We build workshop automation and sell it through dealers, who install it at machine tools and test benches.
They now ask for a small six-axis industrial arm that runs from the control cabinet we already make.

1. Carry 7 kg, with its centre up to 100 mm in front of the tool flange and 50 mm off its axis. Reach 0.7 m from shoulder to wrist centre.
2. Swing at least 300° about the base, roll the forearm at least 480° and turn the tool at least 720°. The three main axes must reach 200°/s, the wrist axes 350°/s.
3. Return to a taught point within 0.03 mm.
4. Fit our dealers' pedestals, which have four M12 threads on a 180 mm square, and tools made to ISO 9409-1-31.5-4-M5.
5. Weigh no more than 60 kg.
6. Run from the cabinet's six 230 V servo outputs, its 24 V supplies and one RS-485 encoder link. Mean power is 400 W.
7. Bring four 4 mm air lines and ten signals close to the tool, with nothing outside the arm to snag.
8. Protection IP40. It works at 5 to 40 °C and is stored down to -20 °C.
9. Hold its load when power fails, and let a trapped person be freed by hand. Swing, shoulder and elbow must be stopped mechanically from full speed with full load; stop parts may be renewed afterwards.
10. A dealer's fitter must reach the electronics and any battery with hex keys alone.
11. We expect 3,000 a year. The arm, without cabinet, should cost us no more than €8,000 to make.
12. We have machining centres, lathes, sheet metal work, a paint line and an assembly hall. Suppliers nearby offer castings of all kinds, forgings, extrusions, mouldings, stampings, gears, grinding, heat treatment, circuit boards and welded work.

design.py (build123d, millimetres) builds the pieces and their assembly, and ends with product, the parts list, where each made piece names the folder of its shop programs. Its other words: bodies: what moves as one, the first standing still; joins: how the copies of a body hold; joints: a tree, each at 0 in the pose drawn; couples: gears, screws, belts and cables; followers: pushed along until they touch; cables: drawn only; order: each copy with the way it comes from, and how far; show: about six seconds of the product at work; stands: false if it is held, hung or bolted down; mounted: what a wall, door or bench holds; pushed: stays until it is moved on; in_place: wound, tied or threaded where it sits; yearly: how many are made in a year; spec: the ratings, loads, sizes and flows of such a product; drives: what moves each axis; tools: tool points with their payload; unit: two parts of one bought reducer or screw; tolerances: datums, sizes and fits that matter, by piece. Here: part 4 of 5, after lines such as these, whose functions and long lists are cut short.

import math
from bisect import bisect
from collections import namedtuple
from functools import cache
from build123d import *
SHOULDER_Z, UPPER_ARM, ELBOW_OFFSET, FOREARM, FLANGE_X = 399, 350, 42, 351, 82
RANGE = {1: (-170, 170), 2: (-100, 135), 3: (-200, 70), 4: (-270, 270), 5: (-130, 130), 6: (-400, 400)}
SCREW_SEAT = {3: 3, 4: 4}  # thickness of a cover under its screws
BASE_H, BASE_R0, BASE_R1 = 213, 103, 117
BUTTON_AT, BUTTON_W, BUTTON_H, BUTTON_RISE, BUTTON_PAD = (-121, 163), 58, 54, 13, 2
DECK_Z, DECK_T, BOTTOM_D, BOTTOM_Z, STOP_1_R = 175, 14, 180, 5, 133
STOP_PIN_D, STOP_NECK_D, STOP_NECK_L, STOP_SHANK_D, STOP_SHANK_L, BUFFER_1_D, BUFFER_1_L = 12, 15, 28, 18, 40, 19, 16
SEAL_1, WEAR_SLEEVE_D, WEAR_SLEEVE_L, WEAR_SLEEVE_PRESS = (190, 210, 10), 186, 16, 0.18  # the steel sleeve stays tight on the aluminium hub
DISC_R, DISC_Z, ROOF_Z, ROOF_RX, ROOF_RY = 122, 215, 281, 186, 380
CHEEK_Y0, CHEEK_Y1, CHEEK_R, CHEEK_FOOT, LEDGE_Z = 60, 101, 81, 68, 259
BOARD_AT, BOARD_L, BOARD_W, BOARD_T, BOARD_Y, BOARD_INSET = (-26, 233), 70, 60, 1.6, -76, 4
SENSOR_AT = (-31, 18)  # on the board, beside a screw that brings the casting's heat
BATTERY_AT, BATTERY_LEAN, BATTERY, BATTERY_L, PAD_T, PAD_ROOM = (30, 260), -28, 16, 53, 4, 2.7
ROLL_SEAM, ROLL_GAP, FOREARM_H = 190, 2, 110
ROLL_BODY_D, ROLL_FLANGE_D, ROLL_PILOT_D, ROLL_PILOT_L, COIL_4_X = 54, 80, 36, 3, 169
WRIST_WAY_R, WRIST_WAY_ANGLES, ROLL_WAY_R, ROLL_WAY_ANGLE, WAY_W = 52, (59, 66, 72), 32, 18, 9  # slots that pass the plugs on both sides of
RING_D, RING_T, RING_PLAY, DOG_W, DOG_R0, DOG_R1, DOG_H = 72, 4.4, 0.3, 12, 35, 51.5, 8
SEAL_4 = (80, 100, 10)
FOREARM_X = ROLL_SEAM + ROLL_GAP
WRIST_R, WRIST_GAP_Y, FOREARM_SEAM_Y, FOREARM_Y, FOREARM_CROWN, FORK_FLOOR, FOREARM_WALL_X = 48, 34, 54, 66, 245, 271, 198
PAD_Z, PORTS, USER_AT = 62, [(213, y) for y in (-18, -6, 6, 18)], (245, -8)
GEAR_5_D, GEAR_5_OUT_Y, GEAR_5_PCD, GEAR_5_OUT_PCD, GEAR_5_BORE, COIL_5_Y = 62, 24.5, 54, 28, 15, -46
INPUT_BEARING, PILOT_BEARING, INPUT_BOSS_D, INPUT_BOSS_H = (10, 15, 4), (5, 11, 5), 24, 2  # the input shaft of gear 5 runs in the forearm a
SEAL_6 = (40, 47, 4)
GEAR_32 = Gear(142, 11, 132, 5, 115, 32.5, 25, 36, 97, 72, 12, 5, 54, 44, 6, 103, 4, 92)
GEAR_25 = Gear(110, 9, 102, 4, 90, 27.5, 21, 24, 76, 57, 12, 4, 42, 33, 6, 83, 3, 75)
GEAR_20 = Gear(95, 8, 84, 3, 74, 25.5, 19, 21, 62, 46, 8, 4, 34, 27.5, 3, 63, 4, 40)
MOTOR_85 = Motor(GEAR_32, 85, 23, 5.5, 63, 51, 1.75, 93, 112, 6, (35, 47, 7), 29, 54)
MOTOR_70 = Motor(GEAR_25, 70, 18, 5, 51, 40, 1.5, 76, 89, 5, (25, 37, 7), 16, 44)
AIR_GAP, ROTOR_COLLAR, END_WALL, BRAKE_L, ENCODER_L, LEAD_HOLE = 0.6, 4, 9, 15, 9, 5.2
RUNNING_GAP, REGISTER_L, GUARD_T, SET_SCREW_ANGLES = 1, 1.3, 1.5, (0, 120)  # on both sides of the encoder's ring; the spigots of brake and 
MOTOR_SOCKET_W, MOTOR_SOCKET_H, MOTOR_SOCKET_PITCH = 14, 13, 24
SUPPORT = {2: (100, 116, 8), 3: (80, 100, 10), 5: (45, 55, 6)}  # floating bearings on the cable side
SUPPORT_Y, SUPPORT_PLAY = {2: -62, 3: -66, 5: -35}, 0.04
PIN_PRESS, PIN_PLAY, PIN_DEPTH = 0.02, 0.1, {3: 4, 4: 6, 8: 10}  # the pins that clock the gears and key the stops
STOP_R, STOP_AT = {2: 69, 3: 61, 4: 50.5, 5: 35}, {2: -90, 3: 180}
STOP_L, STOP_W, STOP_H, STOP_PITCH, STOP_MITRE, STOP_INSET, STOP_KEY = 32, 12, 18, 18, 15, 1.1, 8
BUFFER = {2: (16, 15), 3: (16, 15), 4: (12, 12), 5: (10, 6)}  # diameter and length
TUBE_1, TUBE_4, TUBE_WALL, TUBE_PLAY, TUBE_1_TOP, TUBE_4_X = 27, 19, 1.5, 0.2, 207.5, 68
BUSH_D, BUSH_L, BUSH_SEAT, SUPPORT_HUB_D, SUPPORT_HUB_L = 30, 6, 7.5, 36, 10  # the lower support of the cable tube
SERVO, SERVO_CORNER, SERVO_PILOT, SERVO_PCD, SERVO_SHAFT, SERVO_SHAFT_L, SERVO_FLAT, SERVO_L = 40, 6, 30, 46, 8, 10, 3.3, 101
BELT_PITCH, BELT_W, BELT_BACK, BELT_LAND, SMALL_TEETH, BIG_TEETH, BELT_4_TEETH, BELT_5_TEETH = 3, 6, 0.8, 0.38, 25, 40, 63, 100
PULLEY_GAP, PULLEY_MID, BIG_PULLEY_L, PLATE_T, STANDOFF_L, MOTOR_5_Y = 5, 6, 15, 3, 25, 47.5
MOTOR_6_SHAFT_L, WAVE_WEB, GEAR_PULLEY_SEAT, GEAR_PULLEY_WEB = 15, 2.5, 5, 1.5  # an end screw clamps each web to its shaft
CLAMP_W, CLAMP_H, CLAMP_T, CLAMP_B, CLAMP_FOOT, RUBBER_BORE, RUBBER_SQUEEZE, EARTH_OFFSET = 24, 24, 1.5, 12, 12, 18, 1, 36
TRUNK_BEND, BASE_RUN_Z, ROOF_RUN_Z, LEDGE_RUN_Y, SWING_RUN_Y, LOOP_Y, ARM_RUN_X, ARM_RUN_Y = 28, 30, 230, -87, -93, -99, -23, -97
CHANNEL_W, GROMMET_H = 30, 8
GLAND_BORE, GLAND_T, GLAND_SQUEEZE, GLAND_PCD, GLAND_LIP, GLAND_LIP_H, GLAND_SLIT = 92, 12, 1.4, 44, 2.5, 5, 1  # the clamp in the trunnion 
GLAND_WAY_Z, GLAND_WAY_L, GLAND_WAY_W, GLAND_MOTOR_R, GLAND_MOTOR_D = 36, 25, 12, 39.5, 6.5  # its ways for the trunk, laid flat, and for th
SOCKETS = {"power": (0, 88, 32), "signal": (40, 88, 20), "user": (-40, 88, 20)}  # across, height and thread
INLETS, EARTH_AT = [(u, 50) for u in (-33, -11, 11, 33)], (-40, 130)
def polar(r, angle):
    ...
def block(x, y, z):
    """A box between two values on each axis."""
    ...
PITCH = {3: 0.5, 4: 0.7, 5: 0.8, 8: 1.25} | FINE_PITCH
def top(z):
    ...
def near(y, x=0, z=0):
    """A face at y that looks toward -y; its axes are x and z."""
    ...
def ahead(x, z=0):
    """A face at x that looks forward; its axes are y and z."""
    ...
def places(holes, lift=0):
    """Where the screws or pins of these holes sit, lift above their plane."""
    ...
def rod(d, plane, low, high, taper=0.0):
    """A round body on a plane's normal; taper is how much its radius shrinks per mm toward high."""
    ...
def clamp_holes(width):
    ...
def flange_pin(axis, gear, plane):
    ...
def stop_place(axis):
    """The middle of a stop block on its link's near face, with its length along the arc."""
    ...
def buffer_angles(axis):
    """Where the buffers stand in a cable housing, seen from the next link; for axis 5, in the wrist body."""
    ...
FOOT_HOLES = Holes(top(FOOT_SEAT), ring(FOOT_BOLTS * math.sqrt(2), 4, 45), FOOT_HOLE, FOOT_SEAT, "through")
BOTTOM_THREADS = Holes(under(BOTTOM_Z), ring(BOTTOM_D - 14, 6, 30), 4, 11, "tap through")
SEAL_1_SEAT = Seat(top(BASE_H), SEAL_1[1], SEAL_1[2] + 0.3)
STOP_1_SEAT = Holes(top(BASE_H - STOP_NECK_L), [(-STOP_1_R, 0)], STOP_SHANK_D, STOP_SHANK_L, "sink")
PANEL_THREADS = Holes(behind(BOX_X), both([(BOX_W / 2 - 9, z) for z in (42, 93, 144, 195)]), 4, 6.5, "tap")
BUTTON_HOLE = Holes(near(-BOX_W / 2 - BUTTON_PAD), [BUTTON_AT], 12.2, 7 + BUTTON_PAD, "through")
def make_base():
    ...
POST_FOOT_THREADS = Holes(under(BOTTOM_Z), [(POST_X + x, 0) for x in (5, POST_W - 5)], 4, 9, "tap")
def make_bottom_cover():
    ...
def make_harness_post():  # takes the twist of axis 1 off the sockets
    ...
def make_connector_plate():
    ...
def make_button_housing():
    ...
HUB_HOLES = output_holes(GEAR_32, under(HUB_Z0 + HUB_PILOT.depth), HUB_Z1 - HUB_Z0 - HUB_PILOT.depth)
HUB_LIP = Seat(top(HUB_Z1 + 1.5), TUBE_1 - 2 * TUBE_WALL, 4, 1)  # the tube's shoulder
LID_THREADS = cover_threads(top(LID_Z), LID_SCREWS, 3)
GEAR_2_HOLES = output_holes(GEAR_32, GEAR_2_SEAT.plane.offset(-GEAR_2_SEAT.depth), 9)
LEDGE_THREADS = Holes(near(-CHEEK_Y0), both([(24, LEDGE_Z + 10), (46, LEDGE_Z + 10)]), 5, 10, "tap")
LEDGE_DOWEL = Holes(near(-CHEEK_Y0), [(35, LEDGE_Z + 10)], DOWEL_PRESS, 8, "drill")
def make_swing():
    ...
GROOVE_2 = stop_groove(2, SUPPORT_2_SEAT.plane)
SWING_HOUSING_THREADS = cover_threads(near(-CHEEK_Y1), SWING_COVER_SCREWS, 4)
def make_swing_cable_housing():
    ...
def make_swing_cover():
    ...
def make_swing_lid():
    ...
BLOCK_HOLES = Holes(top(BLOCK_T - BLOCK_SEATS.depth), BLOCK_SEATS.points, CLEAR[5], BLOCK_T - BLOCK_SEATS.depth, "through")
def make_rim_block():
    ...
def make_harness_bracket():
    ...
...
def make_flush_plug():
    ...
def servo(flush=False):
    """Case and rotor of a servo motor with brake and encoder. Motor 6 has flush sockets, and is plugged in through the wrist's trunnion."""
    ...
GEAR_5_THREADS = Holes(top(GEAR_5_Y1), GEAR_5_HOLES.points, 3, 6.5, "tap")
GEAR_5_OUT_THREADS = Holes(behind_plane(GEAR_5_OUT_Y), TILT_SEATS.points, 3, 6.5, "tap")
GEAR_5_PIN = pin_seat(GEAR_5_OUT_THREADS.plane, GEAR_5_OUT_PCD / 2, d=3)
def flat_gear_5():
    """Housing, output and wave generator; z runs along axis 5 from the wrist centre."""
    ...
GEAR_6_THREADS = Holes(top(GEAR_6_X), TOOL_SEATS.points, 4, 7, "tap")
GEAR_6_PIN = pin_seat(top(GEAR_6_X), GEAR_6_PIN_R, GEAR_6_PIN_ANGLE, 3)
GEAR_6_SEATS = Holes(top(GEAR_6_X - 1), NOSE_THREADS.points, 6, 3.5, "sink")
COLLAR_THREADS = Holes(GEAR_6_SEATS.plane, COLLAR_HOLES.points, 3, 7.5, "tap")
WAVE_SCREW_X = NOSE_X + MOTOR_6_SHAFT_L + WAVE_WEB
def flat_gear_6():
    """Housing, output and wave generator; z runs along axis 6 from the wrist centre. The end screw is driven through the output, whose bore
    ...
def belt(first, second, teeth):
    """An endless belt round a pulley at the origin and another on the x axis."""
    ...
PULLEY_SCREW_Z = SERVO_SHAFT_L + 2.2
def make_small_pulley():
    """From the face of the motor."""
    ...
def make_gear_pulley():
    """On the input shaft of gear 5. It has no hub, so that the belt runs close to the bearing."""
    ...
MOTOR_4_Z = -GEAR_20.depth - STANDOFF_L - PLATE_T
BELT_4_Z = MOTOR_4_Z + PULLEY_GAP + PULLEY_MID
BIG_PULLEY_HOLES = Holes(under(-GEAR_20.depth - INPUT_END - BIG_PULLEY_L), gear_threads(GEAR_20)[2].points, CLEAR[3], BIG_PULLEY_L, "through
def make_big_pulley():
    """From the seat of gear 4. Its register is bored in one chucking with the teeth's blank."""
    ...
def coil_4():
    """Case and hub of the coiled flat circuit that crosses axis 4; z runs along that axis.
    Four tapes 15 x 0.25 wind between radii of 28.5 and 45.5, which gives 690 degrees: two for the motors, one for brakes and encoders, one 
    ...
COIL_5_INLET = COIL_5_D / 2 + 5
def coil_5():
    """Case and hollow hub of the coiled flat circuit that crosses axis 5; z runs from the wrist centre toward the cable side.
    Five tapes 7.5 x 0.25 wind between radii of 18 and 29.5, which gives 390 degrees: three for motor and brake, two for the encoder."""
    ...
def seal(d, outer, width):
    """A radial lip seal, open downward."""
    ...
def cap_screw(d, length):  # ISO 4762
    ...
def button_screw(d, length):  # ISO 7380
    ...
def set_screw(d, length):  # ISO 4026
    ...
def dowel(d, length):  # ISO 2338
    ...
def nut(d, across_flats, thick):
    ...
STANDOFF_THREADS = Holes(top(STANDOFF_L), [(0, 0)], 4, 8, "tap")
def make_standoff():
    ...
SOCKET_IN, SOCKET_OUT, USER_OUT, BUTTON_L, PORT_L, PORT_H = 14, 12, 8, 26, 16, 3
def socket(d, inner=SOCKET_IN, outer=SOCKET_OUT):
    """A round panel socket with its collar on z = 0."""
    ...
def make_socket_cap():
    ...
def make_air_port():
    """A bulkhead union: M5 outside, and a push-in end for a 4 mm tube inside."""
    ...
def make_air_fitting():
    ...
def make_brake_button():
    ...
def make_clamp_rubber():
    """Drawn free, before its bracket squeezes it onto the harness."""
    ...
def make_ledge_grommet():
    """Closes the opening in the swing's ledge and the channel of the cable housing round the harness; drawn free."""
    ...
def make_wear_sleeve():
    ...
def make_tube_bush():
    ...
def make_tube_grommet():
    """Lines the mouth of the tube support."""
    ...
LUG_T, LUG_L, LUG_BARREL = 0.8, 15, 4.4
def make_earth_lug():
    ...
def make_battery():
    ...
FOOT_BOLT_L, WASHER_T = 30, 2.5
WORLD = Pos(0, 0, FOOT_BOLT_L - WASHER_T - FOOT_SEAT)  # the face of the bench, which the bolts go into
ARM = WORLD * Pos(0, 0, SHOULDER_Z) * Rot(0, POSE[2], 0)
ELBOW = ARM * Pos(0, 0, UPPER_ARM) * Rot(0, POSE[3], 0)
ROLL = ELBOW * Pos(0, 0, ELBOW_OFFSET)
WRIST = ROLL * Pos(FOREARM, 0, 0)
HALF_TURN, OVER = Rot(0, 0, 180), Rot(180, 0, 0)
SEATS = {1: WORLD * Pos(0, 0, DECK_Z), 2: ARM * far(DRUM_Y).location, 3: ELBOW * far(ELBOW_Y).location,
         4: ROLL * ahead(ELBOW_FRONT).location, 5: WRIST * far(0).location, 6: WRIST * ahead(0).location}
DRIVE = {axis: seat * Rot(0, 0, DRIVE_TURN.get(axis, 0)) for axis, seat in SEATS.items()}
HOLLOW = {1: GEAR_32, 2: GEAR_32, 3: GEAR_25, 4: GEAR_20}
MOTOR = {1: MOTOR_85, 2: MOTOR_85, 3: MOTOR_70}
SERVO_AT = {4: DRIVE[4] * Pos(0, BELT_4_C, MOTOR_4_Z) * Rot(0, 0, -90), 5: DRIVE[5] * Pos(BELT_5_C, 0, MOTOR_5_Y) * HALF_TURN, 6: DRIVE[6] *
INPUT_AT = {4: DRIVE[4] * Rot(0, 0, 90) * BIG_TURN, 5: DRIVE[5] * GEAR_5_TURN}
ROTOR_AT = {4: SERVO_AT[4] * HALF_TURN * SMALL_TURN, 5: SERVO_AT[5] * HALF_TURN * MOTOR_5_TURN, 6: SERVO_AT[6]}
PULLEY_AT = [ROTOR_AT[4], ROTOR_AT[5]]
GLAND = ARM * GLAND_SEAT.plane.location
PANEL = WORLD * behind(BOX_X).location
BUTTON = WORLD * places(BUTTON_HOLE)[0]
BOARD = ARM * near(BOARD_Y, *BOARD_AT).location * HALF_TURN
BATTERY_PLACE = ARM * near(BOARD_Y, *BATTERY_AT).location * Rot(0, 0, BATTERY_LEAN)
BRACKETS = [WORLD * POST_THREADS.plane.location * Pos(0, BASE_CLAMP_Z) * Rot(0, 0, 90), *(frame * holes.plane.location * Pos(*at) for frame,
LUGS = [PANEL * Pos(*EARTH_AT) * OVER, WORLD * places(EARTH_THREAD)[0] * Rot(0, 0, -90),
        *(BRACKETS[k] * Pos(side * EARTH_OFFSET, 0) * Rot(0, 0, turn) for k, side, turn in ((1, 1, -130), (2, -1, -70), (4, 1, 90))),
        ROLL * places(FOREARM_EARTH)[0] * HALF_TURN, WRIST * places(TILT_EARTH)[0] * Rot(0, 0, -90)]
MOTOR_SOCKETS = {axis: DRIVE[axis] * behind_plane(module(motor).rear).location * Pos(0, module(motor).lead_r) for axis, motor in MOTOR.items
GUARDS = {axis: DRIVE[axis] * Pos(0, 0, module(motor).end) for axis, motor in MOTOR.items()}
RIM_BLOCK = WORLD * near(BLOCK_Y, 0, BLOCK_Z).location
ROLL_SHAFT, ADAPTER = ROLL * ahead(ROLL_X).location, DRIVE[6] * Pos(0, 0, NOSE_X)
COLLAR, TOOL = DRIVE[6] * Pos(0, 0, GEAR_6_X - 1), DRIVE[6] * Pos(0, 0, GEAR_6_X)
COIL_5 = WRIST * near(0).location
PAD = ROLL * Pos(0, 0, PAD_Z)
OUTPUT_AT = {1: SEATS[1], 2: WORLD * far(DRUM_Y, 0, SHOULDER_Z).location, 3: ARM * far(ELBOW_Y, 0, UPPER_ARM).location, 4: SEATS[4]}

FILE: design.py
STOP_BLOCKS = [frame * holes.plane.location * Pos(*stop_place(axis)[0]) * Rot(0, 0, stop_place(axis)[1]) for axis, frame, holes in ((2, ARM, STOP_2_THREADS), (3, ELBOW, STOP_3_THREADS))]
BUFFERS = {axis: [frame * groove.plane.location * Pos(*polar(STOP_R[axis], angle), -groove.depth) for angle in buffer_angles(axis)]
           for axis, frame, groove in ((2, WORLD, GROOVE_2), (3, ARM, GROOVE_3), (5, WRIST, GROOVE_5))}
BUFFERS[4] = [ROLL * seat.plane.location * Pos(0, 0, -seat.depth) for seat in BUFFER_4_SEATS]


def on(frame, holes, lift=0):
    """The places of a pattern's screws or pins on a link."""
    return [frame * at for at in places(holes, lift)]


def through(frame, holes):
    """The places of screws that enter a pattern's holes from their far end."""
    return [at * OVER for at in on(frame, holes, -holes.depth)]


# Harness. The trunk is a round bundle of 19.6 mm; each line has its diameter, its colour and its place in the bundle.
LINES = {"motor 1": (7, "orange", None), "motor 2": (7, "orange", (0, 1.6)), "motor 3": (7, "orange", (2.8, -5.7)), "motor 4": (5.5, "orange", (5.8, 4)),
         "wrist motors": (6.5, "orange", (-6.5, 0)), "motor 5": (5.5, "orange", None), "motor 6": (5.5, "orange", None),
         "link": (4, "green", (-2.2, -3.4)), "encoder 1": (4, "green", (5, -0.6)), "encoder 2": (4, "green", (0, 1.6)), "encoder 3": (4, "green", (5, -0.6)),
         "encoder 4": (4, "green", (-2.2, -3.4)), "wrist": (4, "green", (0, 1.6)), "encoder 5": (4, "green", None), "encoder 6": (4, "green", None),
         "user": (4.5, "grey", (-2, 7.2)), "earth": (3, "yellow", (8.3, 0.6)), "brake": (2, "black", None), "button": (4.5, "black", None), "battery": (2, "red", None), "tape": (0.5, "orange", None),
         **{f"air {k}": (4, "blue", at) for k, at in enumerate([(-5.8, -5.2), (2.4, 7.4), (-5.8, 5.2), (-2.5, -7.4)])}}
GLAND_PLACES = {"motor 3": (-0.3, -2.5), "motor 4": (9.7, -0.5), "wrist motors": (-5, 2.8), "link": (-5.8, -2.4), "encoder 1": (5.2, -2), "user": (3.9, 2.1), "earth": (7.8, -4.3),
                "air 0": (-10.1, 1.7), "air 1": (7.8, 3.8), "air 2": (0.1, 4), "air 3": (-9.8, -2.3)}  # from the middle of the gland's flat way
BEND = 3.4  # diameters
Corner = namedtuple("Corner", "body point radius", defaults=[0])


def corners(body, frame, *points):
    return [Corner(body, (frame * Pos(*point)).position) for point in points]


def in_clamp(body, k, *along):
    return corners(body, BRACKETS[k], *((0, v, CLAMP_H / 2) for v in along))


# The trunk starts with a service loop in the base. Between two clamps it is free: round the post and up the tube for axis 1, and in a slack loop under the near cover for axes 2 and 3
TRUNK = {
    "loop": corners("base", WORLD, (-106, -48, 110), (-25, -69, 117), (-25, -76, 46)),
    "swing": [*in_clamp("base", 0, -52, 48), *corners("base", WORLD, (0, 63, BASE_RUN_Z), (0, 0, BASE_RUN_Z)),
              *corners("swing", WORLD, (0, 0, ROOF_RUN_Z), (0, LEDGE_RUN_Y, ROOF_RUN_Z), (0, LEDGE_RUN_Y, LEDGE_Z + GROMMET_H + 2)), *in_clamp("swing", 1, -11, 20),
              *corners("swing", WORLD, (58, LOOP_Y + 3, 368)), *corners("swing", ARM, (68, LOOP_Y, GLAND_WAY_Z - 4))],
    "gland": corners("upper arm", ARM, (0, LOOP_Y, GLAND_WAY_Z), (0, -45, GLAND_WAY_Z)),
    "waist": [*corners("upper arm", ARM, (-8, -24, 76), (ARM_RUN_X, -24, 155), (ARM_RUN_X, ARM_RUN_Y, 166)), *in_clamp("upper arm", 2, 11)],
    "elbow": [*in_clamp("upper arm", 3, -11, 11), *corners("upper arm", ARM * Pos(0, ARM_RUN_Y, UPPER_ARM), (-44, 0, 43), (45, 0, 43), (49, 0, -15), (-6, 0, -15)),
              *corners("elbow", ARM, (-13, -46, UPPER_ARM - 11)), *in_clamp("elbow", 4, -44, 30)]}


def in_gland(line):
    """The bends on both sides of the gland, through which the trunk passes laid flat."""
    (x, z), least = GLAND_PLACES[line], BEND * LINES[line][0]
    outer, inner = corners("upper arm", ARM, (x, LOOP_Y + x, GLAND_WAY_Z + z), (x, -45 - 0.6 * z, GLAND_WAY_Z + z))
    return [outer._replace(radius=max(least, TRUNK_BEND - x)), inner._replace(radius=max(least, TRUNK_BEND - 3 - z))]


def lane(line, first="swing", last="elbow"):
    """The corners of a line through these legs of the trunk; its bends share their centres with the trunk's."""
    trunk, legs = [(leg, corner) for leg, part in enumerate(TRUNK.values()) for corner in part], list(TRUNK)
    ways = [(b.point - a.point).normalized() for (_, a), (_, b) in zip(trunk, trunk[1:])]
    offset, path = Vector(LINES[line][2][0], 0, LINES[line][2][1]), []
    for k in range(len(TRUNK["loop"]), 0, -1):  # its place is given in the first clamp
        offset -= (ways[k] + ways[k - 1]) * (offset.dot(ways[k - 1]) / (1 + ways[k].dot(ways[k - 1])))
    for (leg, corner), before, after in zip(trunk, ways[:1] + ways, ways + ways[-1:]):
        inward = after - before * after.dot(before)
        radius = TRUNK_BEND - offset.dot(inward.normalized()) if inward.length > 0.2 else 0
        offset -= before * (offset.dot(after) / (1 + before.dot(after)))
        if legs.index(first) <= leg <= legs.index(last):
            path.append(in_gland(line)[TRUNK["gland"].index(corner)] if legs[leg] == "gland" else Corner(corner.body, corner.point + offset, radius))
        offset -= after * offset.dot(after)
    return path


def cable(line, *path):
    """A cable along its rounded corners."""
    d, colour, _ = LINES[line]
    ways = [(b.point - a.point).normalized() for a, b in zip(path, path[1:])]
    stations = [(*path[0][:2], ways[0])]
    for (body, point, radius), before, after in zip(path[1:], ways, ways[1:]):
        reach = (radius or BEND * d) * math.tan(math.radians(before.get_angle(after) / 2))
        stations += [(body, point - before * reach, before), (body, point + after * reach, after)] if reach > 0.2 else [(body, point, after)]
    stations.append((*path[-1][:2], ways[-1]))
    return {"d": d, "finish": f"{colour} rubber", "through": [[body, xyz(point), xyz(way, 4)] for body, point, way in stations]}


def xyz(vector, digits=2):
    return [round(value, digits) + 0.0 for value in vector]


def from_panel(at, u, v, straight):
    """The first straight from a contact of a socket."""
    return corners("base", PANEL, *((at[0] + u, at[1] + v, PLATE_T - SOCKET_IN - run) for run in (0, straight)))


def service_loop(line, at, u=0, v=0, straight=24.5):
    """From the connector plate toward the first clamp. With every lead on, the plate can be drawn 150 off and laid aside; the earth leads are not the first to come taut."""
    return from_panel(at, u, v, straight) + lane(line, "loop", "loop")


def to_motor(body, axis, straight):
    return corners(body, MOTOR_SOCKETS[axis], *((0, MOTOR_SOCKET_V, MOTOR_SOCKET_H + run) for run in (straight, -3)))


def brake_lead(body, axis):
    """From the motor's socket."""
    at = module(MOTOR[axis])
    return cable("brake", *corners(body, DRIVE[axis], (-5, at.lead_r, at.rear - MOTOR_SOCKET_H), (-5, at.lead_r, at.brake - 7.5), *((*polar(at.brake_d / 2 - 3, 130), at.brake - run) for run in (7.5, 0))))


def from_encoder(body, axis, straight):
    r, end = encoder_plug_r(MOTOR[axis]), module(MOTOR[axis]).end
    return corners(body, DRIVE[axis], (r, 0, end), (r, 0, end - straight))


def round_brake_2():
    """The cable of encoder 2 leaves its socket sideways, and stays behind the gland."""
    z = module(MOTOR[2]).end + ENCODER_L / 2
    return corners("upper arm", DRIVE[2], (encoder_plug_r(MOTOR[2]) + 3, 0, z), (*polar(58, 0), z), (*polar(58, 60), z + 2), (*polar(56, 105), z + 5))


BOARD_PLUGS = {"encoder 1": (22, -17), "encoder 2": (-20, -17), "link": (1, -17), "encoder 3": (22, 17), "encoder 4": (1, 17), "wrist": (-20, 17), "battery": (26, 0)}
PLUG_TOP = BOARD_T + 4


def to_board(line):
    """Down to a socket of the measuring board."""
    return corners("upper arm", BOARD, *((*BOARD_PLUGS[line], PLUG_TOP + run) for run in (4.5 * LINES[line][0], 0)))


def from_board(line):
    return to_board(line)[::-1] + lane(line, "elbow")


def to_servo(body, axis, plug, side, straight):
    v, z = SERVO / 2 + PLUG_H / 2, -SERVO_PLUGS[plug]
    return corners(body, SERVO_AT[axis], (side * (PLUG_W / 2 + straight), v, z), (side * PLUG_W / 2, v, z))


def to_coil_4(k):
    y, z = polar(WRIST_WAY_R, WRIST_WAY_ANGLES[k])
    return corners("elbow", ROLL, (10, 36, 18 + 7 * k), (82, 32, z - 10 + 4 * k), (107, y, z), (COIL_4_X - COIL_4_L, y, z))


def from_coil_4(angle, to):
    return corners("forearm", ROLL, *((x, *polar(ROLL_WAY_R, angle)) for x in (COIL_4_X, to)))


def to_coil_5(angle, y, z):
    return from_coil_4(angle, 207) + corners("forearm", ROLL, (243 - 2 * z, y, -30), (275, y, z - 26), (298, -51, z), (FOREARM - COIL_5_INLET, -51, z))


def to_motor_6(x):
    """A flat tail of the cassette's hub. It is folded in the hub, so that the cassette hangs aside while its plug is pushed home."""
    mouth_y, wall = FLUSH_DEPTH - SERVO / 2 - FLUSH_PLUG_L, math.sqrt((COIL_5_BORE / 2) ** 2 - x ** 2)
    folds = [(-wall, 14), (11, 14), (11, 10), (-11, 10), (-11, 6), (5, 6), (5, 0)]
    return corners("wrist", WRIST, *((x, mouth_y - height, z) for z, height in folds))


def from_lug(body, k, straight=12):
    return corners(body, LUGS[k], *((x, 0, LUG_BARREL / 2 + 0.2) for x in (LUG_L, LUG_L + straight)))


def wrist_earths():
    """Whole leads, which pass by the cassettes: beside the air tubes through the middle of axis 4, and through the hub of axis 5."""
    z, over_y = -5.6, COIL_5_Y - COIL_5_L - 4
    return [cable("earth", *from_lug("elbow", 4, 16), *corners("elbow", ROLL, (TUBE_4_X - 22, 0, z), (TUBE_4_X - 2, 0, z)),
                  *corners("forearm", ROLL, (FOREARM_X + 2, 0, z), (209, 0, z), (209, -46, 6), (216, -48, 26), (262, -50, 26)), *from_lug("forearm", 5)[::-1]),
            cable("earth", *from_lug("forearm", 5, 16), *corners("forearm", WRIST, (-73, -59, -4), (-30, over_y, 0)), *corners("wrist", WRIST, (0, over_y, 0)), *from_lug("wrist", 6, 20)[::-1])]


def air_line(k):
    x, port = PORTS[k]
    y, z = math.copysign(2.3, port), math.copysign(2.3, 12 - abs(port)) * -1
    return cable(f"air {k}", *service_loop(f"air {k}", INLETS[k], straight=30), *lane(f"air {k}"), *corners("elbow", ROLL, (0, 18 + y, 6 + z), (TUBE_4_X - 22, y, z), (TUBE_4_X - 2, y, z)),
                 *corners("forearm", ROLL, (FOREARM_X + 2, y, z), (x, y, z), (x, port, PAD_Z - PORT_L - 12), (x, port, PAD_Z - PORT_L + 6)))


def harness():
    power, earth, waist = SOCKETS["power"], lane("earth", last="gland"), lane("earth", "waist", "waist")
    swing_tap, arm_tap = Corner("swing", earth[6].point + (0, -2, 10)), waist[-2]._replace(radius=0)  # where the earth lead leaves the trunk for a lug, and comes back
    return [
        cable("motor 1", *from_panel(power, 8, -8, 16), *corners("base", WORLD, (-104, -30, 34), (5, -74, 24), (72, -48, 28), (62, 22, 34)), *to_motor("base", 1, 42)),
        cable("motor 2", *service_loop("motor 2", power, 0, 8), *lane("motor 2", last="swing"), *corners("upper arm", GLAND, (*GLAND_MOTOR_AT, 28), (*GLAND_MOTOR_AT, -GLAND_T - 4)),
              *to_motor("upper arm", 2, 2)),
        cable("motor 3", *service_loop("motor 3", power), *lane("motor 3"), *corners("elbow", ELBOW, (-4, 28, 53), (-20, -46, 53)), *to_motor("elbow", 3, 24)),
        cable("motor 4", *service_loop("motor 4", power, -8, -7), *lane("motor 4"), *to_servo("elbow", 4, 0, 1, 20)),
        cable("wrist motors", *service_loop("wrist motors", power, -8, 4), *lane("wrist motors"), *to_coil_4(0)),
        cable("user", *service_loop("user", SOCKETS["user"], straight=36), *lane("user"), *to_coil_4(1)),
        cable("link", *service_loop("link", SOCKETS["signal"], straight=14), *lane("link", last="waist"), *to_board("link")),
        cable("encoder 1", *from_encoder("base", 1, 18), *corners("base", WORLD, (-36, -52, 55)), *lane("encoder 1", last="waist"), *to_board("encoder 1")),
        cable("encoder 2", *round_brake_2(), *lane("encoder 2", "waist", "waist"), *to_board("encoder 2")),
        cable("encoder 3", *from_board("encoder 3"), *corners("elbow", ELBOW, (-2, 24, 45), (0, -52, 48)), *from_encoder("elbow", 3, 16)[::-1]),
        cable("encoder 4", *from_board("encoder 4"), *to_servo("elbow", 4, 1, 1, 16)),
        cable("wrist", *from_board("wrist"), *to_coil_4(2)),
        cable("motor 5", *from_coil_4(285, 204), *to_servo("forearm", 5, 0, -1, 9)),
        cable("encoder 5", *from_coil_4(275, 205), *to_servo("forearm", 5, 1, -1, 8)),
        cable("motor 6", *to_coil_5(265, -51, -3)), cable("encoder 6", *to_coil_5(255, -46, 3)),
        *(cable("tape", *to_motor_6(x)) for x in FLUSH_PLUGS),
        cable("user", *from_coil_4(90, 218), *corners("forearm", ROLL, (*USER_AT, 27), (*USER_AT, PAD_Z - PORT_L))),
        *(brake_lead(body, axis) for axis, body in ((1, "base"), (2, "upper arm"), (3, "elbow"))),
        cable("button", *corners("base", BUTTON, (0, 0, BUTTON_RISE - BUTTON_L), (0, 0, -29)), *corners("base", WORLD, (-98, -30, 136), (-98, 50, 140), (-104, 50, 104)),
              *from_panel(power, 8, 8, 24)[::-1]),
        cable("earth", *from_lug("base", 0), *corners("base", PANEL, (-7, 124, -24)), *from_panel(power, -7, 10, 13)[::-1]),
        cable("earth", *from_lug("base", 1), *corners("base", WORLD, (-122, 62, 118), (-122, 62, 32), (-128, 22, 32), (-130, 22, 122), (-130, -4, 126)), *from_panel(power, 4, 13, 11)[::-1]),
        cable("earth", *service_loop("earth", power, 8, 0, 44), *earth[:6], swing_tap, *from_lug("swing", 2)[::-1]),
        cable("earth", *from_lug("swing", 2), swing_tap, *earth[8:], *waist[:-2], arm_tap, *from_lug("upper arm", 3)[::-1]),
        cable("earth", *from_lug("upper arm", 3), arm_tap, waist[-1], *lane("earth", "elbow"), *from_lug("elbow", 4)[::-1]),
        *wrist_earths(),
        cable("battery", *corners("upper arm", BATTERY_PLACE, *((0, -BATTERY_L / 2 - run, 12) for run in (0, 6))), *to_board("battery")),
        *(air_line(k) for k in range(len(PORTS)))]


if __name__ == "__main__":
    housing_32, output_32, input_32 = hollow_gear(GEAR_32)
    housing_25, output_25, input_25 = hollow_gear(GEAR_25)
    housing_20, output_20, input_20 = hollow_gear(GEAR_20)
    housing_5, output_5, input_5 = flat_gear_5()
    housing_6, output_6, input_6 = flat_gear_6()
    (case_4, hub_4), (case_5, hub_5) = coil_4(), coil_5()
    large, small = [DRIVE[1], DRIVE[2]], DRIVE[3]
    large_rotor_shaft, large_motor_housing, small_pulley, standoff = make_large_rotor_shaft(), make_large_motor_housing(), make_small_pulley(), make_standoff()
    swing_cover_piece, forearm_cover_piece, bracket, air_port = make_swing_cover(), make_forearm_cover(), make_harness_bracket(), make_air_port()
    pin, clock_pin, washer, flush_plug = dowel(5, 14), dowel(4, 14), sleeve(13, 24, 0, WASHER_T), make_flush_plug()
    buffer = {axis: rod(d, top(0), 0, length) for axis, (d, length) in BUFFER.items()}
    stop_block, stop_key, clamp_rubber, lug, motor_socket = make_stop_block(), dowel(STOP_KEY, 20), make_clamp_rubber(), make_earth_lug(), make_motor_socket()
    rotor_bearing = {axis: DRIVE[axis] * Pos(0, 0, module(motor).wall - motor.bearing[2]) for axis, motor in MOTOR.items()}
    support = {axis: frame * near(SUPPORT_Y[axis]).location for axis, frame in ((2, ARM), (3, ELBOW), (5, WRIST))}
    socket_at = {name: PANEL * Pos(u, v) for name, (u, v, _) in SOCKETS.items()}
    swing_sides, forearm_sides = [WORLD, WORLD * HALF_TURN], [ROLL, ROLL * OVER]
    assembly = Compound(children=[
        WORLD * make_base(),  # Base
        *[at * washer for at in on(WORLD, FOOT_HOLES)],  # Foot washer
        *[at * cap_screw(12, FOOT_BOLT_L) for at in on(WORLD, FOOT_HOLES, WASHER_T)],  # Foot bolt
        WORLD * Pos(0, 0, BOTTOM_Z - 2) * make_bottom_cover(),  # Bottom cover
        *[at * button_screw(4, 10) for at in on(WORLD, BOTTOM_THREADS, 2) + on(WORLD, POST_FOOT_THREADS, 2)],  # Bottom cover screw
        WORLD * make_harness_post(),  # Harness post
        PANEL * make_connector_plate(),  # Connector plate
        *[at * cap_screw(4, 8) for at in on(WORLD, PANEL_THREADS, PLATE_T)],  # Connector plate screw
        socket_at["power"] * Pos(0, 0, PLATE_T) * socket(32),  # Power socket
        socket_at["power"] * OVER * nut(32, 36, 4),  # Power socket nut
        *[socket_at[name] * Pos(0, 0, PLATE_T) * socket(20) for name in ("signal", "user")],  # Signal socket
        *[socket_at[name] * OVER * nut(20, 24, 4) for name in ("signal", "user")],  # Signal socket nut
        *[PANEL * Pos(u, v, PLATE_T) * air_port for u, v in INLETS],  # Air inlet
        *[PANEL * Pos(u, v) * OVER * nut(8, 13, 4) for u, v in INLETS],  # Air inlet nut
        PANEL * Pos(*EARTH_AT, PLATE_T) * cap_screw(4, 10),  # Earth screw
        LUGS[0] * Pos(0, 0, LUG_T) * nut(4, 7, 3.2),  # Earth nut
        *[at * lug for at in LUGS],  # Earth lug
        *[at * Pos(0, 0, LUG_T) * cap_screw(4, 8) for at in LUGS[1:]],  # Casting earth screw
        BUTTON * make_button_housing(),  # Button housing
        BUTTON * Pos(0, 0, BUTTON_RISE) * make_brake_button(),  # Brake release button
        BUTTON * Pos(0, 0, -BUTTON_HOLE.depth) * OVER * nut(12, 16, 3),  # Button nut
        WORLD * Pos(0, 0, BASE_H - SEAL_1_SEAT.depth) * seal(*SEAL_1),  # Axis 1 seal
        on(WORLD, STOP_1_SEAT)[0] * make_stop_pin(),  # Stop pin
        on(WORLD, STOP_1_SEAT, STOP_NECK_L)[0] * sleeve(STOP_PIN_D - 0.4, BUFFER_1_D, 0, BUFFER_1_L),  # Axis 1 buffer
        DRIVE[1] * housing_32,  # Gear 1 housing
        OUTPUT_AT[1] * output_32,  # Gear 1 output
        DRIVE[1] * input_32,  # Gear 1 input
        DRIVE[2] * housing_32,  # Gear 2 housing
        OUTPUT_AT[2] * output_32,  # Gear 2 output
        DRIVE[2] * input_32,  # Gear 2 input
        *[at * cap_screw(5, 20) for drive in large for at in on(drive, gear_flange_holes(GEAR_32))],  # Large gear screw
        *[drive * large_rotor_shaft for drive in large],  # Large rotor shaft
        *[drive * frameless(MOTOR_85)[1] for drive in large],  # Large rotor

        *[at * cap_screw(3, 35) for drive in large for at in through(drive, rotor_holes(MOTOR_85))],  # Large rotor screw
        *[drive * large_motor_housing for drive in large],  # Large motor housing
        *[drive * frameless(MOTOR_85)[0] for drive in large],  # Large stator
        *[at * cap_screw(4, 12) for drive in large for at in through(drive, motor_housing_holes(MOTOR_85)[0])],  # Large motor screw
        *[rotor_bearing[axis] * bearing(*MOTOR_85.bearing)[0] for axis in (1, 2)],  # Large rotor bearing inner ring
        *[rotor_bearing[axis] * bearing(*MOTOR_85.bearing)[1] for axis in (1, 2)],  # Large rotor bearing outer ring
        *[drive * brake(MOTOR_85)[0] for drive in large],  # Large brake
        *[drive * brake(MOTOR_85)[1] for drive in large],  # Large brake disc
        *[drive * encoder(MOTOR_85)[0] for drive in large],  # Large encoder
        *[drive * encoder(MOTOR_85)[1] for drive in large],  # Large encoder ring
        small * housing_25,  # Gear 3 housing
        OUTPUT_AT[3] * output_25,  # Gear 3 output
        small * input_25,  # Gear 3 input
        *[at * cap_screw(4, 16) for at in on(small, gear_flange_holes(GEAR_25))],  # Gear 3 screw
        small * make_small_rotor_shaft(),  # Small rotor shaft
        small * frameless(MOTOR_70)[1],  # Small rotor
        *[at * cap_screw(3, 30) for at in through(small, rotor_holes(MOTOR_70))],  # Small rotor screw
        small * make_small_motor_housing(),  # Small motor housing
        small * frameless(MOTOR_70)[0],  # Small stator
        *[at * cap_screw(3, 10) for at in through(small, motor_housing_holes(MOTOR_70)[0])],  # Small motor screw
        rotor_bearing[3] * bearing(*MOTOR_70.bearing)[0],  # Small rotor bearing inner ring
        rotor_bearing[3] * bearing(*MOTOR_70.bearing)[1],  # Small rotor bearing outer ring
        small * brake(MOTOR_70)[0],  # Small brake
        small * brake(MOTOR_70)[1],  # Small brake disc
        small * encoder(MOTOR_70)[0],  # Small encoder
        small * encoder(MOTOR_70)[1],  # Small encoder ring
        *[at * cap_screw(3, 20) for axis, motor in MOTOR.items() for at in on(DRIVE[axis], motor_housing_holes(motor)[1], BRAKE_L)],  # Brake screw
        *[at * set_screw(3, 3) for axis, motor in MOTOR.items() for holes in ring_threads(motor) for at in on(DRIVE[axis], holes)],  # Encoder set screw
        *[at * button_screw(3, 16) for axis, motor in MOTOR.items() for at in on(DRIVE[axis], reader_threads(motor), ENCODER_L + GUARD_T)],  # Encoder screw
        GUARDS[1] * make_tube_support(),  # Tube support
        GUARDS[1] * Pos(0, 0, -BUSH_SEAT) * make_tube_bush(),  # Tube bush
        GUARDS[1] * Pos(0, 0, -SUPPORT_HUB_L) * make_tube_grommet(),  # Tube grommet
        GUARDS[2] * OVER * make_large_rotor_guard(),  # Large rotor guard
        GUARDS[3] * OVER * make_small_rotor_guard(),  # Small rotor guard
        *[at * motor_socket for at in MOTOR_SOCKETS.values()],  # Motor socket
        *[at * cap_screw(3, 8) for frame in MOTOR_SOCKETS.values() for at in on(frame, MOTOR_SOCKET_HOLES)],  # Motor socket screw
        *[at * clock_pin for axis, gear in HOLLOW.items() for at in on(SEATS[axis], flange_pin(axis, gear, top(0)), -PIN_DEPTH[4])],  # Gear pin
        *[at * clock_pin for axis, gear in HOLLOW.items() for at in on(OUTPUT_AT[axis], output_pin(gear), -PIN_DEPTH[4])],  # Output pin
        WORLD * make_swing(),  # Swing
        *[at * cap_screw(5, 16) for at in through(WORLD, HUB_HOLES) + on(WORLD, GEAR_2_HOLES)],  # Large output screw
        WORLD * Pos(0, 0, TUBE_1_Z) * make_cable_tube(),  # Cable tube
        WORLD * Pos(0, 0, DISC_Z) * make_wear_sleeve(),  # Wear sleeve
        WORLD * make_ledge_grommet(),  # Ledge grommet
        WORLD * make_swing_lid(),  # Swing lid
        *[at * cap_screw(3, 10) for at in on(WORLD, LID_THREADS, SCREW_SEAT[3])],  # Swing lid screw
        RIM_BLOCK * make_rim_block(),  # Rim block
        *[at * cap_screw(5, 10) for at in on(RIM_BLOCK, BLOCK_HOLES)],  # Rim block screw
        WORLD * make_swing_cable_housing(),  # Swing cable housing
        *[at * pin for at in on(WORLD, LEDGE_DOWEL, -7) + on(ARM, WAIST_DOWEL, -7) + on(ELBOW, EXTENDER_DOWELS, -7) + on(ROLL, TUB_DOWEL, -7)],  # Dowel
        *[at * cap_screw(5, 16) for at in on(WORLD, LEDGE_THREADS, 7) + on(ARM, WAIST_THREADS, 7)],  # Cable housing screw
        support[2] * bearing(*SUPPORT[2])[0],  # Axis 2 support inner ring
        support[2] * bearing(*SUPPORT[2])[1],  # Axis 2 support outer ring
        *[at * bracket for at in BRACKETS],  # Harness bracket
        *[at * clamp_rubber for at in BRACKETS],  # Clamp rubber
        *[at * Pos(u, v, CLAMP_T) * cap_screw(4, 10) for at in BRACKETS for u, v in clamp_holes(CLAMP_W)],  # Bracket screw
        *[side * swing_cover_piece for side in swing_sides],  # Swing cover
        *[at * cap_screw(4, 12) for side in swing_sides for at in on(side, SWING_HOUSING_THREADS, SCREW_SEAT[4])],  # Swing cover screw
        ARM * make_upper_arm(),  # Upper arm
        GLAND * Pos(0, 0, -GLAND_T / 2) * make_gland_rubber(),  # Gland rubber
        GLAND * make_gland_outer_plate(),  # Gland outer plate
        GLAND * Pos(0, 0, -GLAND_T - PLATE_T) * make_gland_inner_plate(),  # Gland inner plate
        *[at * button_screw(4, 20) for at in on(GLAND, GLAND_HOLES)],  # Gland screw
        *[at * buffer[axis] for axis in (2, 3) for at in BUFFERS[axis]],  # Stop buffer
        *[at * stop_block for at in STOP_BLOCKS],  # Stop block
        *[at * Pos(0, 0, -STOP_KEY_SEAT.depth) * stop_key for at in STOP_BLOCKS],  # Stop dowel
        *[at * cap_screw(5, 25) for frame in STOP_BLOCKS for at in on(frame, STOP_HOLES)],  # Stop screw
        *[at * cap_screw(4, 12) for at in on(ARM, GEAR_3_HOLES)],  # Gear 3 output screw
        ARM * make_arm_cable_housing(),  # Arm cable housing
        support[3] * bearing(*SUPPORT[3])[0],  # Axis 3 support inner ring
        support[3] * bearing(*SUPPORT[3])[1],  # Axis 3 support outer ring
        BOARD * make_measuring_board(),  # Measuring board
        BOARD * Pos(*SENSOR_AT, BOARD_T) * block((-2.5, 2.5), (-2, 2), (0, 1.6)),  # Temperature sensor
        *[at * cap_screw(3, 6) for at in on(ARM, BOARD_THREADS, BOARD_T)],  # Board screw
        BATTERY_PLACE * make_battery(),  # Battery
        BATTERY_PLACE * make_battery_strap(),  # Battery strap
        BATTERY_PLACE * block((-5, 5), (-CLAMP_B / 2, CLAMP_B / 2), (BATTERY, BATTERY + PAD_T)),  # Battery pad
        *[at * cap_screw(4, 8) for at in on(ARM, BATTERY_THREADS, CLAMP_T)],  # Battery strap screw
        ARM * make_near_arm_cover(),  # Near arm cover
        ARM * make_far_arm_cover(),  # Far arm cover
        *[at * cap_screw(4, 12) for holes in (ARM_HOUSING_THREADS, ARM_THREADS) for at in on(ARM, holes, SCREW_SEAT[4])],  # Arm cover screw
        ELBOW * make_elbow_housing(),  # Elbow housing
        ELBOW * HATCH.location * make_elbow_cover(),  # Elbow cover
        *[at * cap_screw(4, 12) for at in on(ELBOW, HATCH_THREADS, SCREW_SEAT[4])],  # Elbow cover screw
        DRIVE[4] * housing_20,  # Gear 4 housing
        DRIVE[4] * output_20,  # Gear 4 output
        INPUT_AT[4] * input_20,  # Gear 4 input
        *[at * cap_screw(3, 16) for at in on(DRIVE[4], gear_flange_holes(GEAR_20))],  # Gear 4 screw
        INPUT_AT[4] * make_big_pulley(),  # Big pulley
        *[at * cap_screw(3, 20) for at in on(INPUT_AT[4], BIG_PULLEY_HOLES)],  # Big pulley screw
        *[at * standoff for at in on(DRIVE[4], gear_threads(GEAR_20)[0])],  # Standoff
        DRIVE[4] * Pos(0, BELT_4_C, MOTOR_4_Z) * make_motor_4_plate(),  # Motor 4 plate
        SERVO_AT[5] * make_motor_5_plate(),  # Motor 5 plate
        *[at * cap_screw(4, 10) for at in on(DRIVE[4], gear_threads(GEAR_20)[0], STANDOFF_L + PLATE_T) + on(ROLL, PLATE_5_THREADS, PLATE_T)],  # Motor plate screw
        *[SERVO_AT[axis] * servo()[0] for axis in (4, 5)],  # Wrist motor
        *[ROTOR_AT[axis] * servo()[1] for axis in (4, 5)],  # Wrist motor rotor
        SERVO_AT[6] * servo(flush=True)[0],  # Motor 6
        ROTOR_AT[6] * servo(flush=True)[1],  # Motor 6 rotor
        *[at * flush_plug for at in flush_sockets(SERVO_AT[6])],  # Motor 6 plug
        *[at * cap_screw(3, 30) for at in on(SERVO_AT[6], FLUSH_THREADS, FLUSH_PLUG_L)],  # Motor 6 plug screw
        *[at * cap_screw(3, 8) for at in on(SERVO_AT[4], SERVO_THREADS, PLATE_T) + on(SERVO_AT[5], SERVO_THREADS, PLATE_T) + on(ADAPTER, ADAPTER_MOTOR_HOLES)],  # Servo screw
        *[at * small_pulley for at in PULLEY_AT],  # Small pulley
        *[at * Pos(0, 0, PULLEY_SCREW_Z) * cap_screw(3, 8) for at in PULLEY_AT],  # Small pulley screw
        DRIVE[4] * Pos(0, 0, BELT_4_Z) * Rot(0, 0, 90) * belt(BIG_TEETH, SMALL_TEETH, BELT_4_TEETH),  # Axis 4 belt
        DRIVE[5] * Pos(0, 0, BELT_5_Y) * belt(SMALL_TEETH, SMALL_TEETH, BELT_5_TEETH),  # Axis 5 belt
        ROLL * ahead(GEAR_4_FACE - RING_PLAY - RING_T).location * make_stop_ring(),  # Stop ring
        ROLL * ahead(GEAR_4_FACE).location * make_stop_finger(),  # Stop finger
        ROLL * make_extender(),  # Extender
        *[at * buffer[4] for at in BUFFERS[4]],  # Axis 4 buffer
        *[at * cap_screw(5, 30) for at in on(ELBOW, EXTENDER_THREADS, EXTENDER_HOLES.depth)],  # Extender screw
        ROLL * ahead(ROLL_SEAM - SEAL_4_SEAT.depth).location * seal(*SEAL_4),  # Axis 4 seal
        ROLL * ahead(0).location * case_4,  # Axis 4 cassette
        ROLL * ahead(0).location * hub_4,  # Axis 4 cassette hub
        *[at * cap_screw(3, 8) for at in on(ROLL, COIL_4_THREADS, COIL_EAR)],  # Axis 4 cassette screw
        ROLL_SHAFT * make_roll_shaft(),  # Roll shaft
        on(ROLL_SHAFT, ROLL_PIN, -ROLL_PIN.depth)[0] * clock_pin,  # Roll shaft pin
        ROLL * ahead(TUBE_4_X).location * make_air_tube_sleeve(),  # Air tube sleeve
        ROLL * make_forearm(),  # Forearm
        *[at * cap_screw(4, 60) for at in on(ROLL_SHAFT, ROLL_HOLES, FOREARM_WALL_X - FOREARM_X)],  # Roll screw
        ROLL * ahead(FORK_FLOOR).location * make_fork_plate(),  # Fork plate
        *[at * button_screw(3, 6) for at in on(ROLL, FORK_THREADS, 1.5)],  # Fork plate screw
        *[PAD * Pos(u, v) * air_port for u, v in PORTS],  # Air outlet
        PAD * Pos(*PORTS[1], PORT_H) * make_air_fitting(),  # Air fitting
        PAD * Pos(*USER_AT) * socket(USER_THREAD.d, PORT_L, USER_OUT),  # User socket
        PAD * Pos(*USER_AT) * make_socket_cap(),  # Socket cap
        DRIVE[5] * housing_5,  # Gear 5 housing
        DRIVE[5] * output_5,  # Gear 5 output
        INPUT_AT[5] * input_5,  # Gear 5 input
        INPUT_AT[5] * make_gear_5_shaft(),  # Gear 5 shaft
        DRIVE[5] * Pos(0, 0, PILOT_Y) * bearing(*PILOT_BEARING)[0],  # Gear 5 pilot bearing inner ring
        DRIVE[5] * Pos(0, 0, PILOT_Y) * bearing(*PILOT_BEARING)[1],  # Gear 5 pilot bearing outer ring
        DRIVE[5] * Pos(0, 0, INPUT_Y) * bearing(*INPUT_BEARING)[0],  # Gear 5 rear bearing inner ring
        DRIVE[5] * Pos(0, 0, INPUT_Y) * bearing(*INPUT_BEARING)[1],  # Gear 5 rear bearing outer ring
        INPUT_AT[5] * make_gear_pulley(),  # Gear 5 pulley
        on(INPUT_AT[5], INPUT_THREAD, GEAR_PULLEY_WEB)[0] * button_screw(3, 8),  # Gear 5 pulley screw
        *[at * cap_screw(3, 8) for at in on(ROLL, GEAR_5_HOLES)],  # Gear 5 screw
        ROLL * make_wrist_cable_housing(),  # Wrist cable housing
        on(ROLL, STOP_5_SEAT, 1 - STOP_5_SEAT.depth)[0] * stop_key,  # Axis 5 stop dowel
        *[at * cap_screw(4, 16) for at in on(ROLL, TUB_THREADS, WRIST_HOUSING_HOLES.depth)],  # Wrist housing screw
        support[5] * bearing(*SUPPORT[5])[0],  # Axis 5 support inner ring
        support[5] * bearing(*SUPPORT[5])[1],  # Axis 5 support outer ring
        COIL_5 * case_5,  # Axis 5 cassette
        COIL_5 * hub_5,  # Axis 5 cassette hub
        *[at * cap_screw(3, 8) for at in on(ROLL, COIL_5_THREADS, COIL_EAR)],  # Axis 5 cassette screw
        *[side * forearm_cover_piece for side in forearm_sides],  # Forearm cover
        *[at * cap_screw(3, 10) for side in forearm_sides for at in on(side, WRIST_HOUSING_THREADS, SCREW_SEAT[3])],  # Forearm cover screw
        WRIST * make_wrist_body(),  # Wrist body
        *[at * buffer[5] for at in BUFFERS[5]],  # Axis 5 buffer
        *[at * dowel(3, 8) for at in on(DRIVE[5], GEAR_5_PIN, -PIN_DEPTH[3]) + on(DRIVE[6], GEAR_6_PIN, -PIN_DEPTH[3])],  # Wrist output pin
        *[at * button_screw(3, 8) for at in on(WRIST, TILT_SEATS, -TILT_SEATS.depth)],  # Gear 5 output screw
        ADAPTER * make_motor_6_adapter(),  # Motor 6 adapter
        DRIVE[6] * housing_6,  # Gear 6 housing
        DRIVE[6] * output_6,  # Gear 6 output
        DRIVE[6] * input_6,  # Gear 6 input
        DRIVE[6] * Pos(0, 0, WAVE_SCREW_X) * cap_screw(3, 8),  # Gear 6 input screw
        COLLAR * make_collar(),  # Collar
        COLLAR * Pos(0, 0, COLLAR_L - SEAL_6[2]) * seal(*SEAL_6),  # Axis 6 seal
        *[at * cap_screw(3, 35) for at in on(DRIVE[6], GEAR_6_SEATS, -GEAR_6_SEATS.depth)],  # Nose screw
        *[at * cap_screw(3, 10) for at in on(COLLAR, COLLAR_HOLES)],  # Collar screw
        TOOL * make_tool_flange(),  # Tool flange
        *[at * cap_screw(4, 10) for at in on(TOOL, TOOL_HOLES)],  # Tool flange screw
    ])

# The list of pieces: for each name, what it is and the bodies of its copies
PIECES, COPIES, BODIES = {}, {}, {"base": []}
WHITE, STEEL, ALUMINIUM = "#e6e4df paint", "steel", "aluminium 6061-T6"
LINKS = ["base", "swing", "upper arm", "elbow", "forearm", "wrist", "flange"]
BASE, SWING, UPPER, HOUSING, FORE, TILT, FLANGE = ([link] for link in LINKS)
CARRIER, ROTOR = {1: BASE, 2: UPPER, 3: HOUSING}, {axis: [f"rotor {axis}"] for axis in RANGE}
CLAMPED, EARTHED = BASE + SWING + UPPER * 2 + HOUSING, BASE + SWING + UPPER + HOUSING + FORE + TILT


def listed(name, bodies, **entry):
    PIECES[name], COPIES[name] = entry, [f"{name}-{k + 1}" for k in range(len(bodies))]
    for copy, body in zip(COPIES[name], bodies):
        BODIES.setdefault(body, []).append(copy)


def made(name, bodies, material, finish):
    listed(name, bodies, folder=name.lower().replace(" ", "_"), material=material, finish=finish)


def threads(*patterns):
    return [{"male": False, "d": holes.d, "pitch": PITCH[holes.d], "from": xyz(mouth_at.position), "to": xyz(floor.position)}
            for holes in patterns for mouth_at, floor in zip(places(holes), places(holes, -holes.depth))]


def thread(male, d, pitch, start, end):
    return [{"male": male, "d": d, "pitch": pitch, "from": [0, 0, start], "to": [0, 0, end]}]


def bought(name, bodies, what, grams, material=STEEL, finish=STEEL, **more):
    listed(name, bodies, bought=what, material=material, finish=finish, grams=grams, **more)


def screws(name, bodies, size, kind="ISO4762", finish="zinc steel"):
    listed(name, bodies, bought=f"{kind} {size}", finish=finish)


def gear_unit(axis, what, bodies, grams, holes, finish=STEEL):
    for part, body, mass, patterns in zip(("housing", "output", "input"), bodies, grams, holes):
        bought(f"Gear {axis} {part}", body, what, mass, finish=finish, threads=threads(*patterns))


def hollow_unit(axis, size, ratio, torque, gear, bodies, grams):
    what = f"strain wave reducer, hollow unit {size} with crossed roller bearing, {ratio} to 1, {torque} N m, bore {gear.bore}"
    gear_unit(axis, what, bodies, grams, [[holes] for holes in gear_threads(gear)])


def rings(name, inner, outer, size, kind, grams):
    for part, bodies in (("inner", inner), ("outer", outer)):
        bought(f"{name} {part} ring", bodies, "{} {} x {} x {}, sealed".format(kind, *size), grams)


def joint_module(size, axes, motor, watts, torque, grams):
    fixed, turning = ([table[axis][0] for axis in axes] for table in (CARRIER, ROTOR))
    what = f"frameless servo motor {motor.stator} x {motor.stack}, {watts} W, {torque} N m, 230 V, with thermistor"
    made(f"{size} rotor shaft", turning, "steel C45", STEEL)
    made(f"{size} motor housing", fixed, ALUMINIUM, "aluminium")
    bought(f"{size} stator", fixed, what, grams[0], finish="copper")
    bought(f"{size} rotor", turning, what, grams[1])
    rings(f"{size} rotor bearing", turning, fixed, motor.bearing, "deep groove ball bearing", grams[2])
    what = f"spring-applied holding brake {torque} N m, 24 V 0.35 A, bore {motor.bearing[0] - 1}"
    bought(f"{size} brake", fixed, what, grams[3], finish="blackened steel", threads=threads(reader_threads(motor)))
    bought(f"{size} brake disc", turning, what, grams[4])
    what = f"multi-turn absolute ring encoder, 23 bit, 5 V, RS-485, bore {motor.bearing[0] - 3}"
    bought(f"{size} encoder", fixed, what, 25, "PBT-GF30", "black plastic")
    bought(f"{size} encoder ring", turning, what, 16, threads=threads(*ring_threads(motor)))


for name, bodies in (("Base", BASE), ("Swing", SWING), ("Swing cable housing", SWING), ("Upper arm", UPPER), ("Arm cable housing", UPPER), ("Elbow housing", HOUSING),
                     ("Extender", HOUSING), ("Forearm", FORE), ("Wrist cable housing", FORE), ("Wrist body", TILT)):
    made(name, bodies, "aluminium A356", WHITE)
for name, bodies in (("Swing cover", SWING * 2), ("Near arm cover", UPPER), ("Far arm cover", UPPER), ("Elbow cover", HOUSING), ("Forearm cover", FORE * 2)):
    made(name, bodies, "aluminium A380", WHITE)
made("Button housing", BASE, "ABS", "black plastic")
made("Swing lid", SWING, "ABS", "#e6e4df plastic")
made("Bottom cover", BASE, "steel DC01", "zinc steel")
made("Connector plate", BASE, "aluminium 5052-H32", WHITE)
made("Fork plate", FORE, "aluminium 5052-H32", WHITE)
made("Motor 4 plate", HOUSING, "steel DC01", "zinc steel")
made("Motor 5 plate", FORE, "steel DC01", "zinc steel")
made("Harness bracket", CLAMPED, "steel DC01", "zinc steel")
made("Harness post", BASE, ALUMINIUM, "aluminium")
made("Stop block", UPPER + HOUSING, "steel C45", "blackened steel")
made("Stop pin", BASE, "alloy steel 42CrMo4", "blackened steel")
made("Stop finger", FORE, "steel C45", "blackened steel")
made("Stop ring", ["stop ring"], ALUMINIUM, "black anodised aluminium")
made("Tube support", BASE, ALUMINIUM, "aluminium")
made("Large rotor guard", UPPER, "aluminium 5052-H32", "aluminium")
made("Small rotor guard", HOUSING, "aluminium 5052-H32", "aluminium")
made("Gland rubber", UPPER, "rubber NBR", "black rubber")
made("Gland outer plate", UPPER, "steel DC01", "zinc steel")
made("Gland inner plate", UPPER, "steel DC01", "zinc steel")
made("Gear 5 shaft", ["input 5"], "alloy steel 42CrMo4", STEEL)
made("Battery strap", UPPER, "steel DC01", "zinc steel")
made("Rim block", SWING, ALUMINIUM, WHITE)
made("Cable tube", SWING, ALUMINIUM, "aluminium")
made("Air tube sleeve", FORE, ALUMINIUM, "aluminium")
made("Roll shaft", FORE, "steel C45", STEEL)
made("Motor 6 adapter", TILT, ALUMINIUM, WHITE)
made("Collar", TILT, ALUMINIUM, "black anodised aluminium")
made("Tool flange", FLANGE, "alloy steel 42CrMo4", "blackened steel")
made("Measuring board", UPPER, "FR4", "green")

hollow_unit(1, 32, 100, 137, GEAR_32, (BASE, SWING, ROTOR[1]), (3060, 900, 400))
hollow_unit(2, 32, 120, 178, GEAR_32, (UPPER, SWING, ROTOR[2]), (3060, 900, 400))
hollow_unit(3, 25, 100, 67, GEAR_25, (HOUSING, UPPER, ROTOR[3]), (1430, 450, 260))
hollow_unit(4, 20, 50, 25, GEAR_20, (HOUSING, FORE, ["input 4"]), (920, 260, 150))
gear_unit(5, "strain wave reducer, flat unit 17 with crossed roller bearing, 80 to 1, 15 N m", (FORE, TILT, ["input 5"]), (360, 125, 25), ([GEAR_5_THREADS], [GEAR_5_OUT_THREADS], []))
rings("Gear 5 rear bearing", ["input 5"], FORE, INPUT_BEARING, "deep groove ball bearing", 0.9)
rings("Gear 5 pilot bearing", ["input 5"], TILT, PILOT_BEARING, "deep groove ball bearing", 1)
gear_unit(6, "strain wave reducer, flat unit 17 with crossed roller bearing, 50 to 1, 11 N m", (TILT, FLANGE, ROTOR[6]), (380, 130, 45),
          ([COLLAR_THREADS], [GEAR_6_THREADS], []), "blackened steel")
joint_module("Large", (1, 2), MOTOR_85, 750, 2.4, (460, 190, 14, 240, 35))
joint_module("Small", (3,), MOTOR_70, 400, 1.3, (260, 105, 11, 190, 28))
for name, fixed, turning, options, holes, end in (("Wrist motor", HOUSING + FORE, ROTOR[4] + ROTOR[5], "angled sockets", [SERVO_THREADS], SHAFT_END_THREAD),
                                                ("Motor 6", TILT, ROTOR[6], "flush sockets, with oil seal", [SERVO_THREADS, FLUSH_THREADS], MOTOR_6_END_THREAD)):
    # Robot versions of the catalogue motor, at its length, with a short shaft and a tapped flange
    what = f"AC servo motor 40 square, 100 W, 230 V, with 0.32 N m holding brake, 23 bit multi-turn absolute encoder and {options}"
    bought(name, fixed, what, 600, finish="black paint", threads=threads(*holes))
    bought(f"{name} rotor", turning, what, 70, threads=threads(end))
bought("Motor 6 plug", TILT * 2, "keyed motor plug for flat cable, 6 poles, 250 V 5 A, held by a centre screw", 4, "PBT-GF30", "black plastic")
rings("Axis 2 support", UPPER, SWING, SUPPORT[2], "thin section ball bearing", 50)
rings("Axis 3 support", HOUSING, UPPER, SUPPORT[3], "thin section ball bearing", 75)
rings("Axis 5 support", TILT, FORE, SUPPORT[5], "thin section ball bearing", 13)
for axis, bodies, size, grams in ((1, BASE, SEAL_1, 110), (4, HOUSING, SEAL_4, 55), (6, TILT, SEAL_6, 4)):
    bought(f"Axis {axis} seal", bodies, "radial lip seal {} x {} x {}, NBR, low friction".format(*size), grams, "rubber", "black rubber")

for axis, fixed, turning, tapes, grams in ((4, HOUSING, FORE, "4 tapes of 15 mm", 110), (5, FORE, TILT, "5 tapes of 7.5 mm", 35)):
    what = f"rotary flat cable cassette (clock spring) for {RANGE[axis][1] + 30} degrees each way, {tapes}, power tracks 250 V 5 A"
    bought(f"Axis {axis} cassette", fixed, what, grams, "PBT-GF30", "black plastic")
    bought(f"Axis {axis} cassette hub", turning, what, 15, "PBT-GF30", "black plastic")
bought("Big pulley", ["input 4"], f"timing pulley HTD 3M, {BIG_TEETH} teeth, {BELT_W} mm belt, bore {GEAR_20.bore}, register {GEAR_20.in_d} H6", 32, "aluminium", "aluminium")
bought("Small pulley", ROTOR[4] + ROTOR[5], f"timing pulley HTD 3M, {SMALL_TEETH} teeth, {BELT_W} mm belt, D bore 8", 9, "aluminium", "aluminium")
bought("Gear 5 pulley", ["input 5"], f"timing pulley HTD 3M without hub, {SMALL_TEETH} teeth, {BELT_W} mm belt, D bore 8", 8, "aluminium", "aluminium")
for axis, bodies, teeth in ((4, HOUSING, BELT_4_TEETH), (5, FORE, BELT_5_TEETH)):
    bought(f"Axis {axis} belt", bodies, f"timing belt HTD 3M, {BELT_W} wide, {teeth * BELT_PITCH} long", teeth / 20, "rubber", "black rubber")
bought("Standoff", HOUSING * 4, f"hexagon standoff M4 x {STANDOFF_L}, male and female", 8, threads=threads(STANDOFF_THREADS) + thread(True, 4, PITCH[4], 0, -6))
bought("Axis 1 buffer", BASE, f"polyurethane stop sleeve {STOP_PIN_D} x {BUFFER_1_D} x {BUFFER_1_L}, 95 Shore A", 3.4, "TPU", "#e6e4df rubber")
for name, bodies, axis, grams in (("Stop buffer", SWING * 2 + UPPER * 2, 2, 3.6), ("Axis 4 buffer", HOUSING * 2, 4, 1.6), ("Axis 5 buffer", TILT * 2, 5, 0.6)):
    bought(name, bodies, "polyurethane stop buffer {} x {}, 95 Shore A".format(*BUFFER[axis]), grams, "TPU", "black rubber")
bought("Clamp rubber", CLAMPED, f"slit rubber insert for a cable clamp {CLAMP_W} x {CLAMP_H}, bore {RUBBER_BORE}, EPDM", 4.7, "rubber", "black rubber")  # drawn without its slit
bought("Ledge grommet", SWING, f"slit cable grommet of closed-cell foam, self-adhesive, bore {RUBBER_BORE}", 0.6, "foam", "black rubber")
bought("Tube bush", BASE, f"polymer plain bush {TUBE_1} x {BUSH_D} x {BUSH_L}", 1.1, "POM", "black plastic")
bought("Tube grommet", BASE, f"push-in cable bushing for a {HUB_LIP.d:g} mm hole", 0.7, "PA6", "black plastic")
bought("Wear sleeve", SWING, f"shaft wear sleeve {WEAR_SLEEVE_D} x {SEAL_1[0]} x {WEAR_SLEEVE_L}, hardened and plunge ground", 145)
bought("Motor socket", BASE + UPPER + HOUSING, "flange socket with metal shell, keyed, 3 poles and earth 250 V 14 A, 4 signal poles", 12, "aluminium", "chrome")
bought("Battery pad", UPPER, f"self-adhesive foam pad 10 x {CLAMP_B} x {PAD_T}", 0.1, "foam", "black rubber")
bought("Temperature sensor", UPPER, "digital temperature sensor, 8 pins, soldered to the measuring board", 0.1, "PBT-GF30", "black plastic")
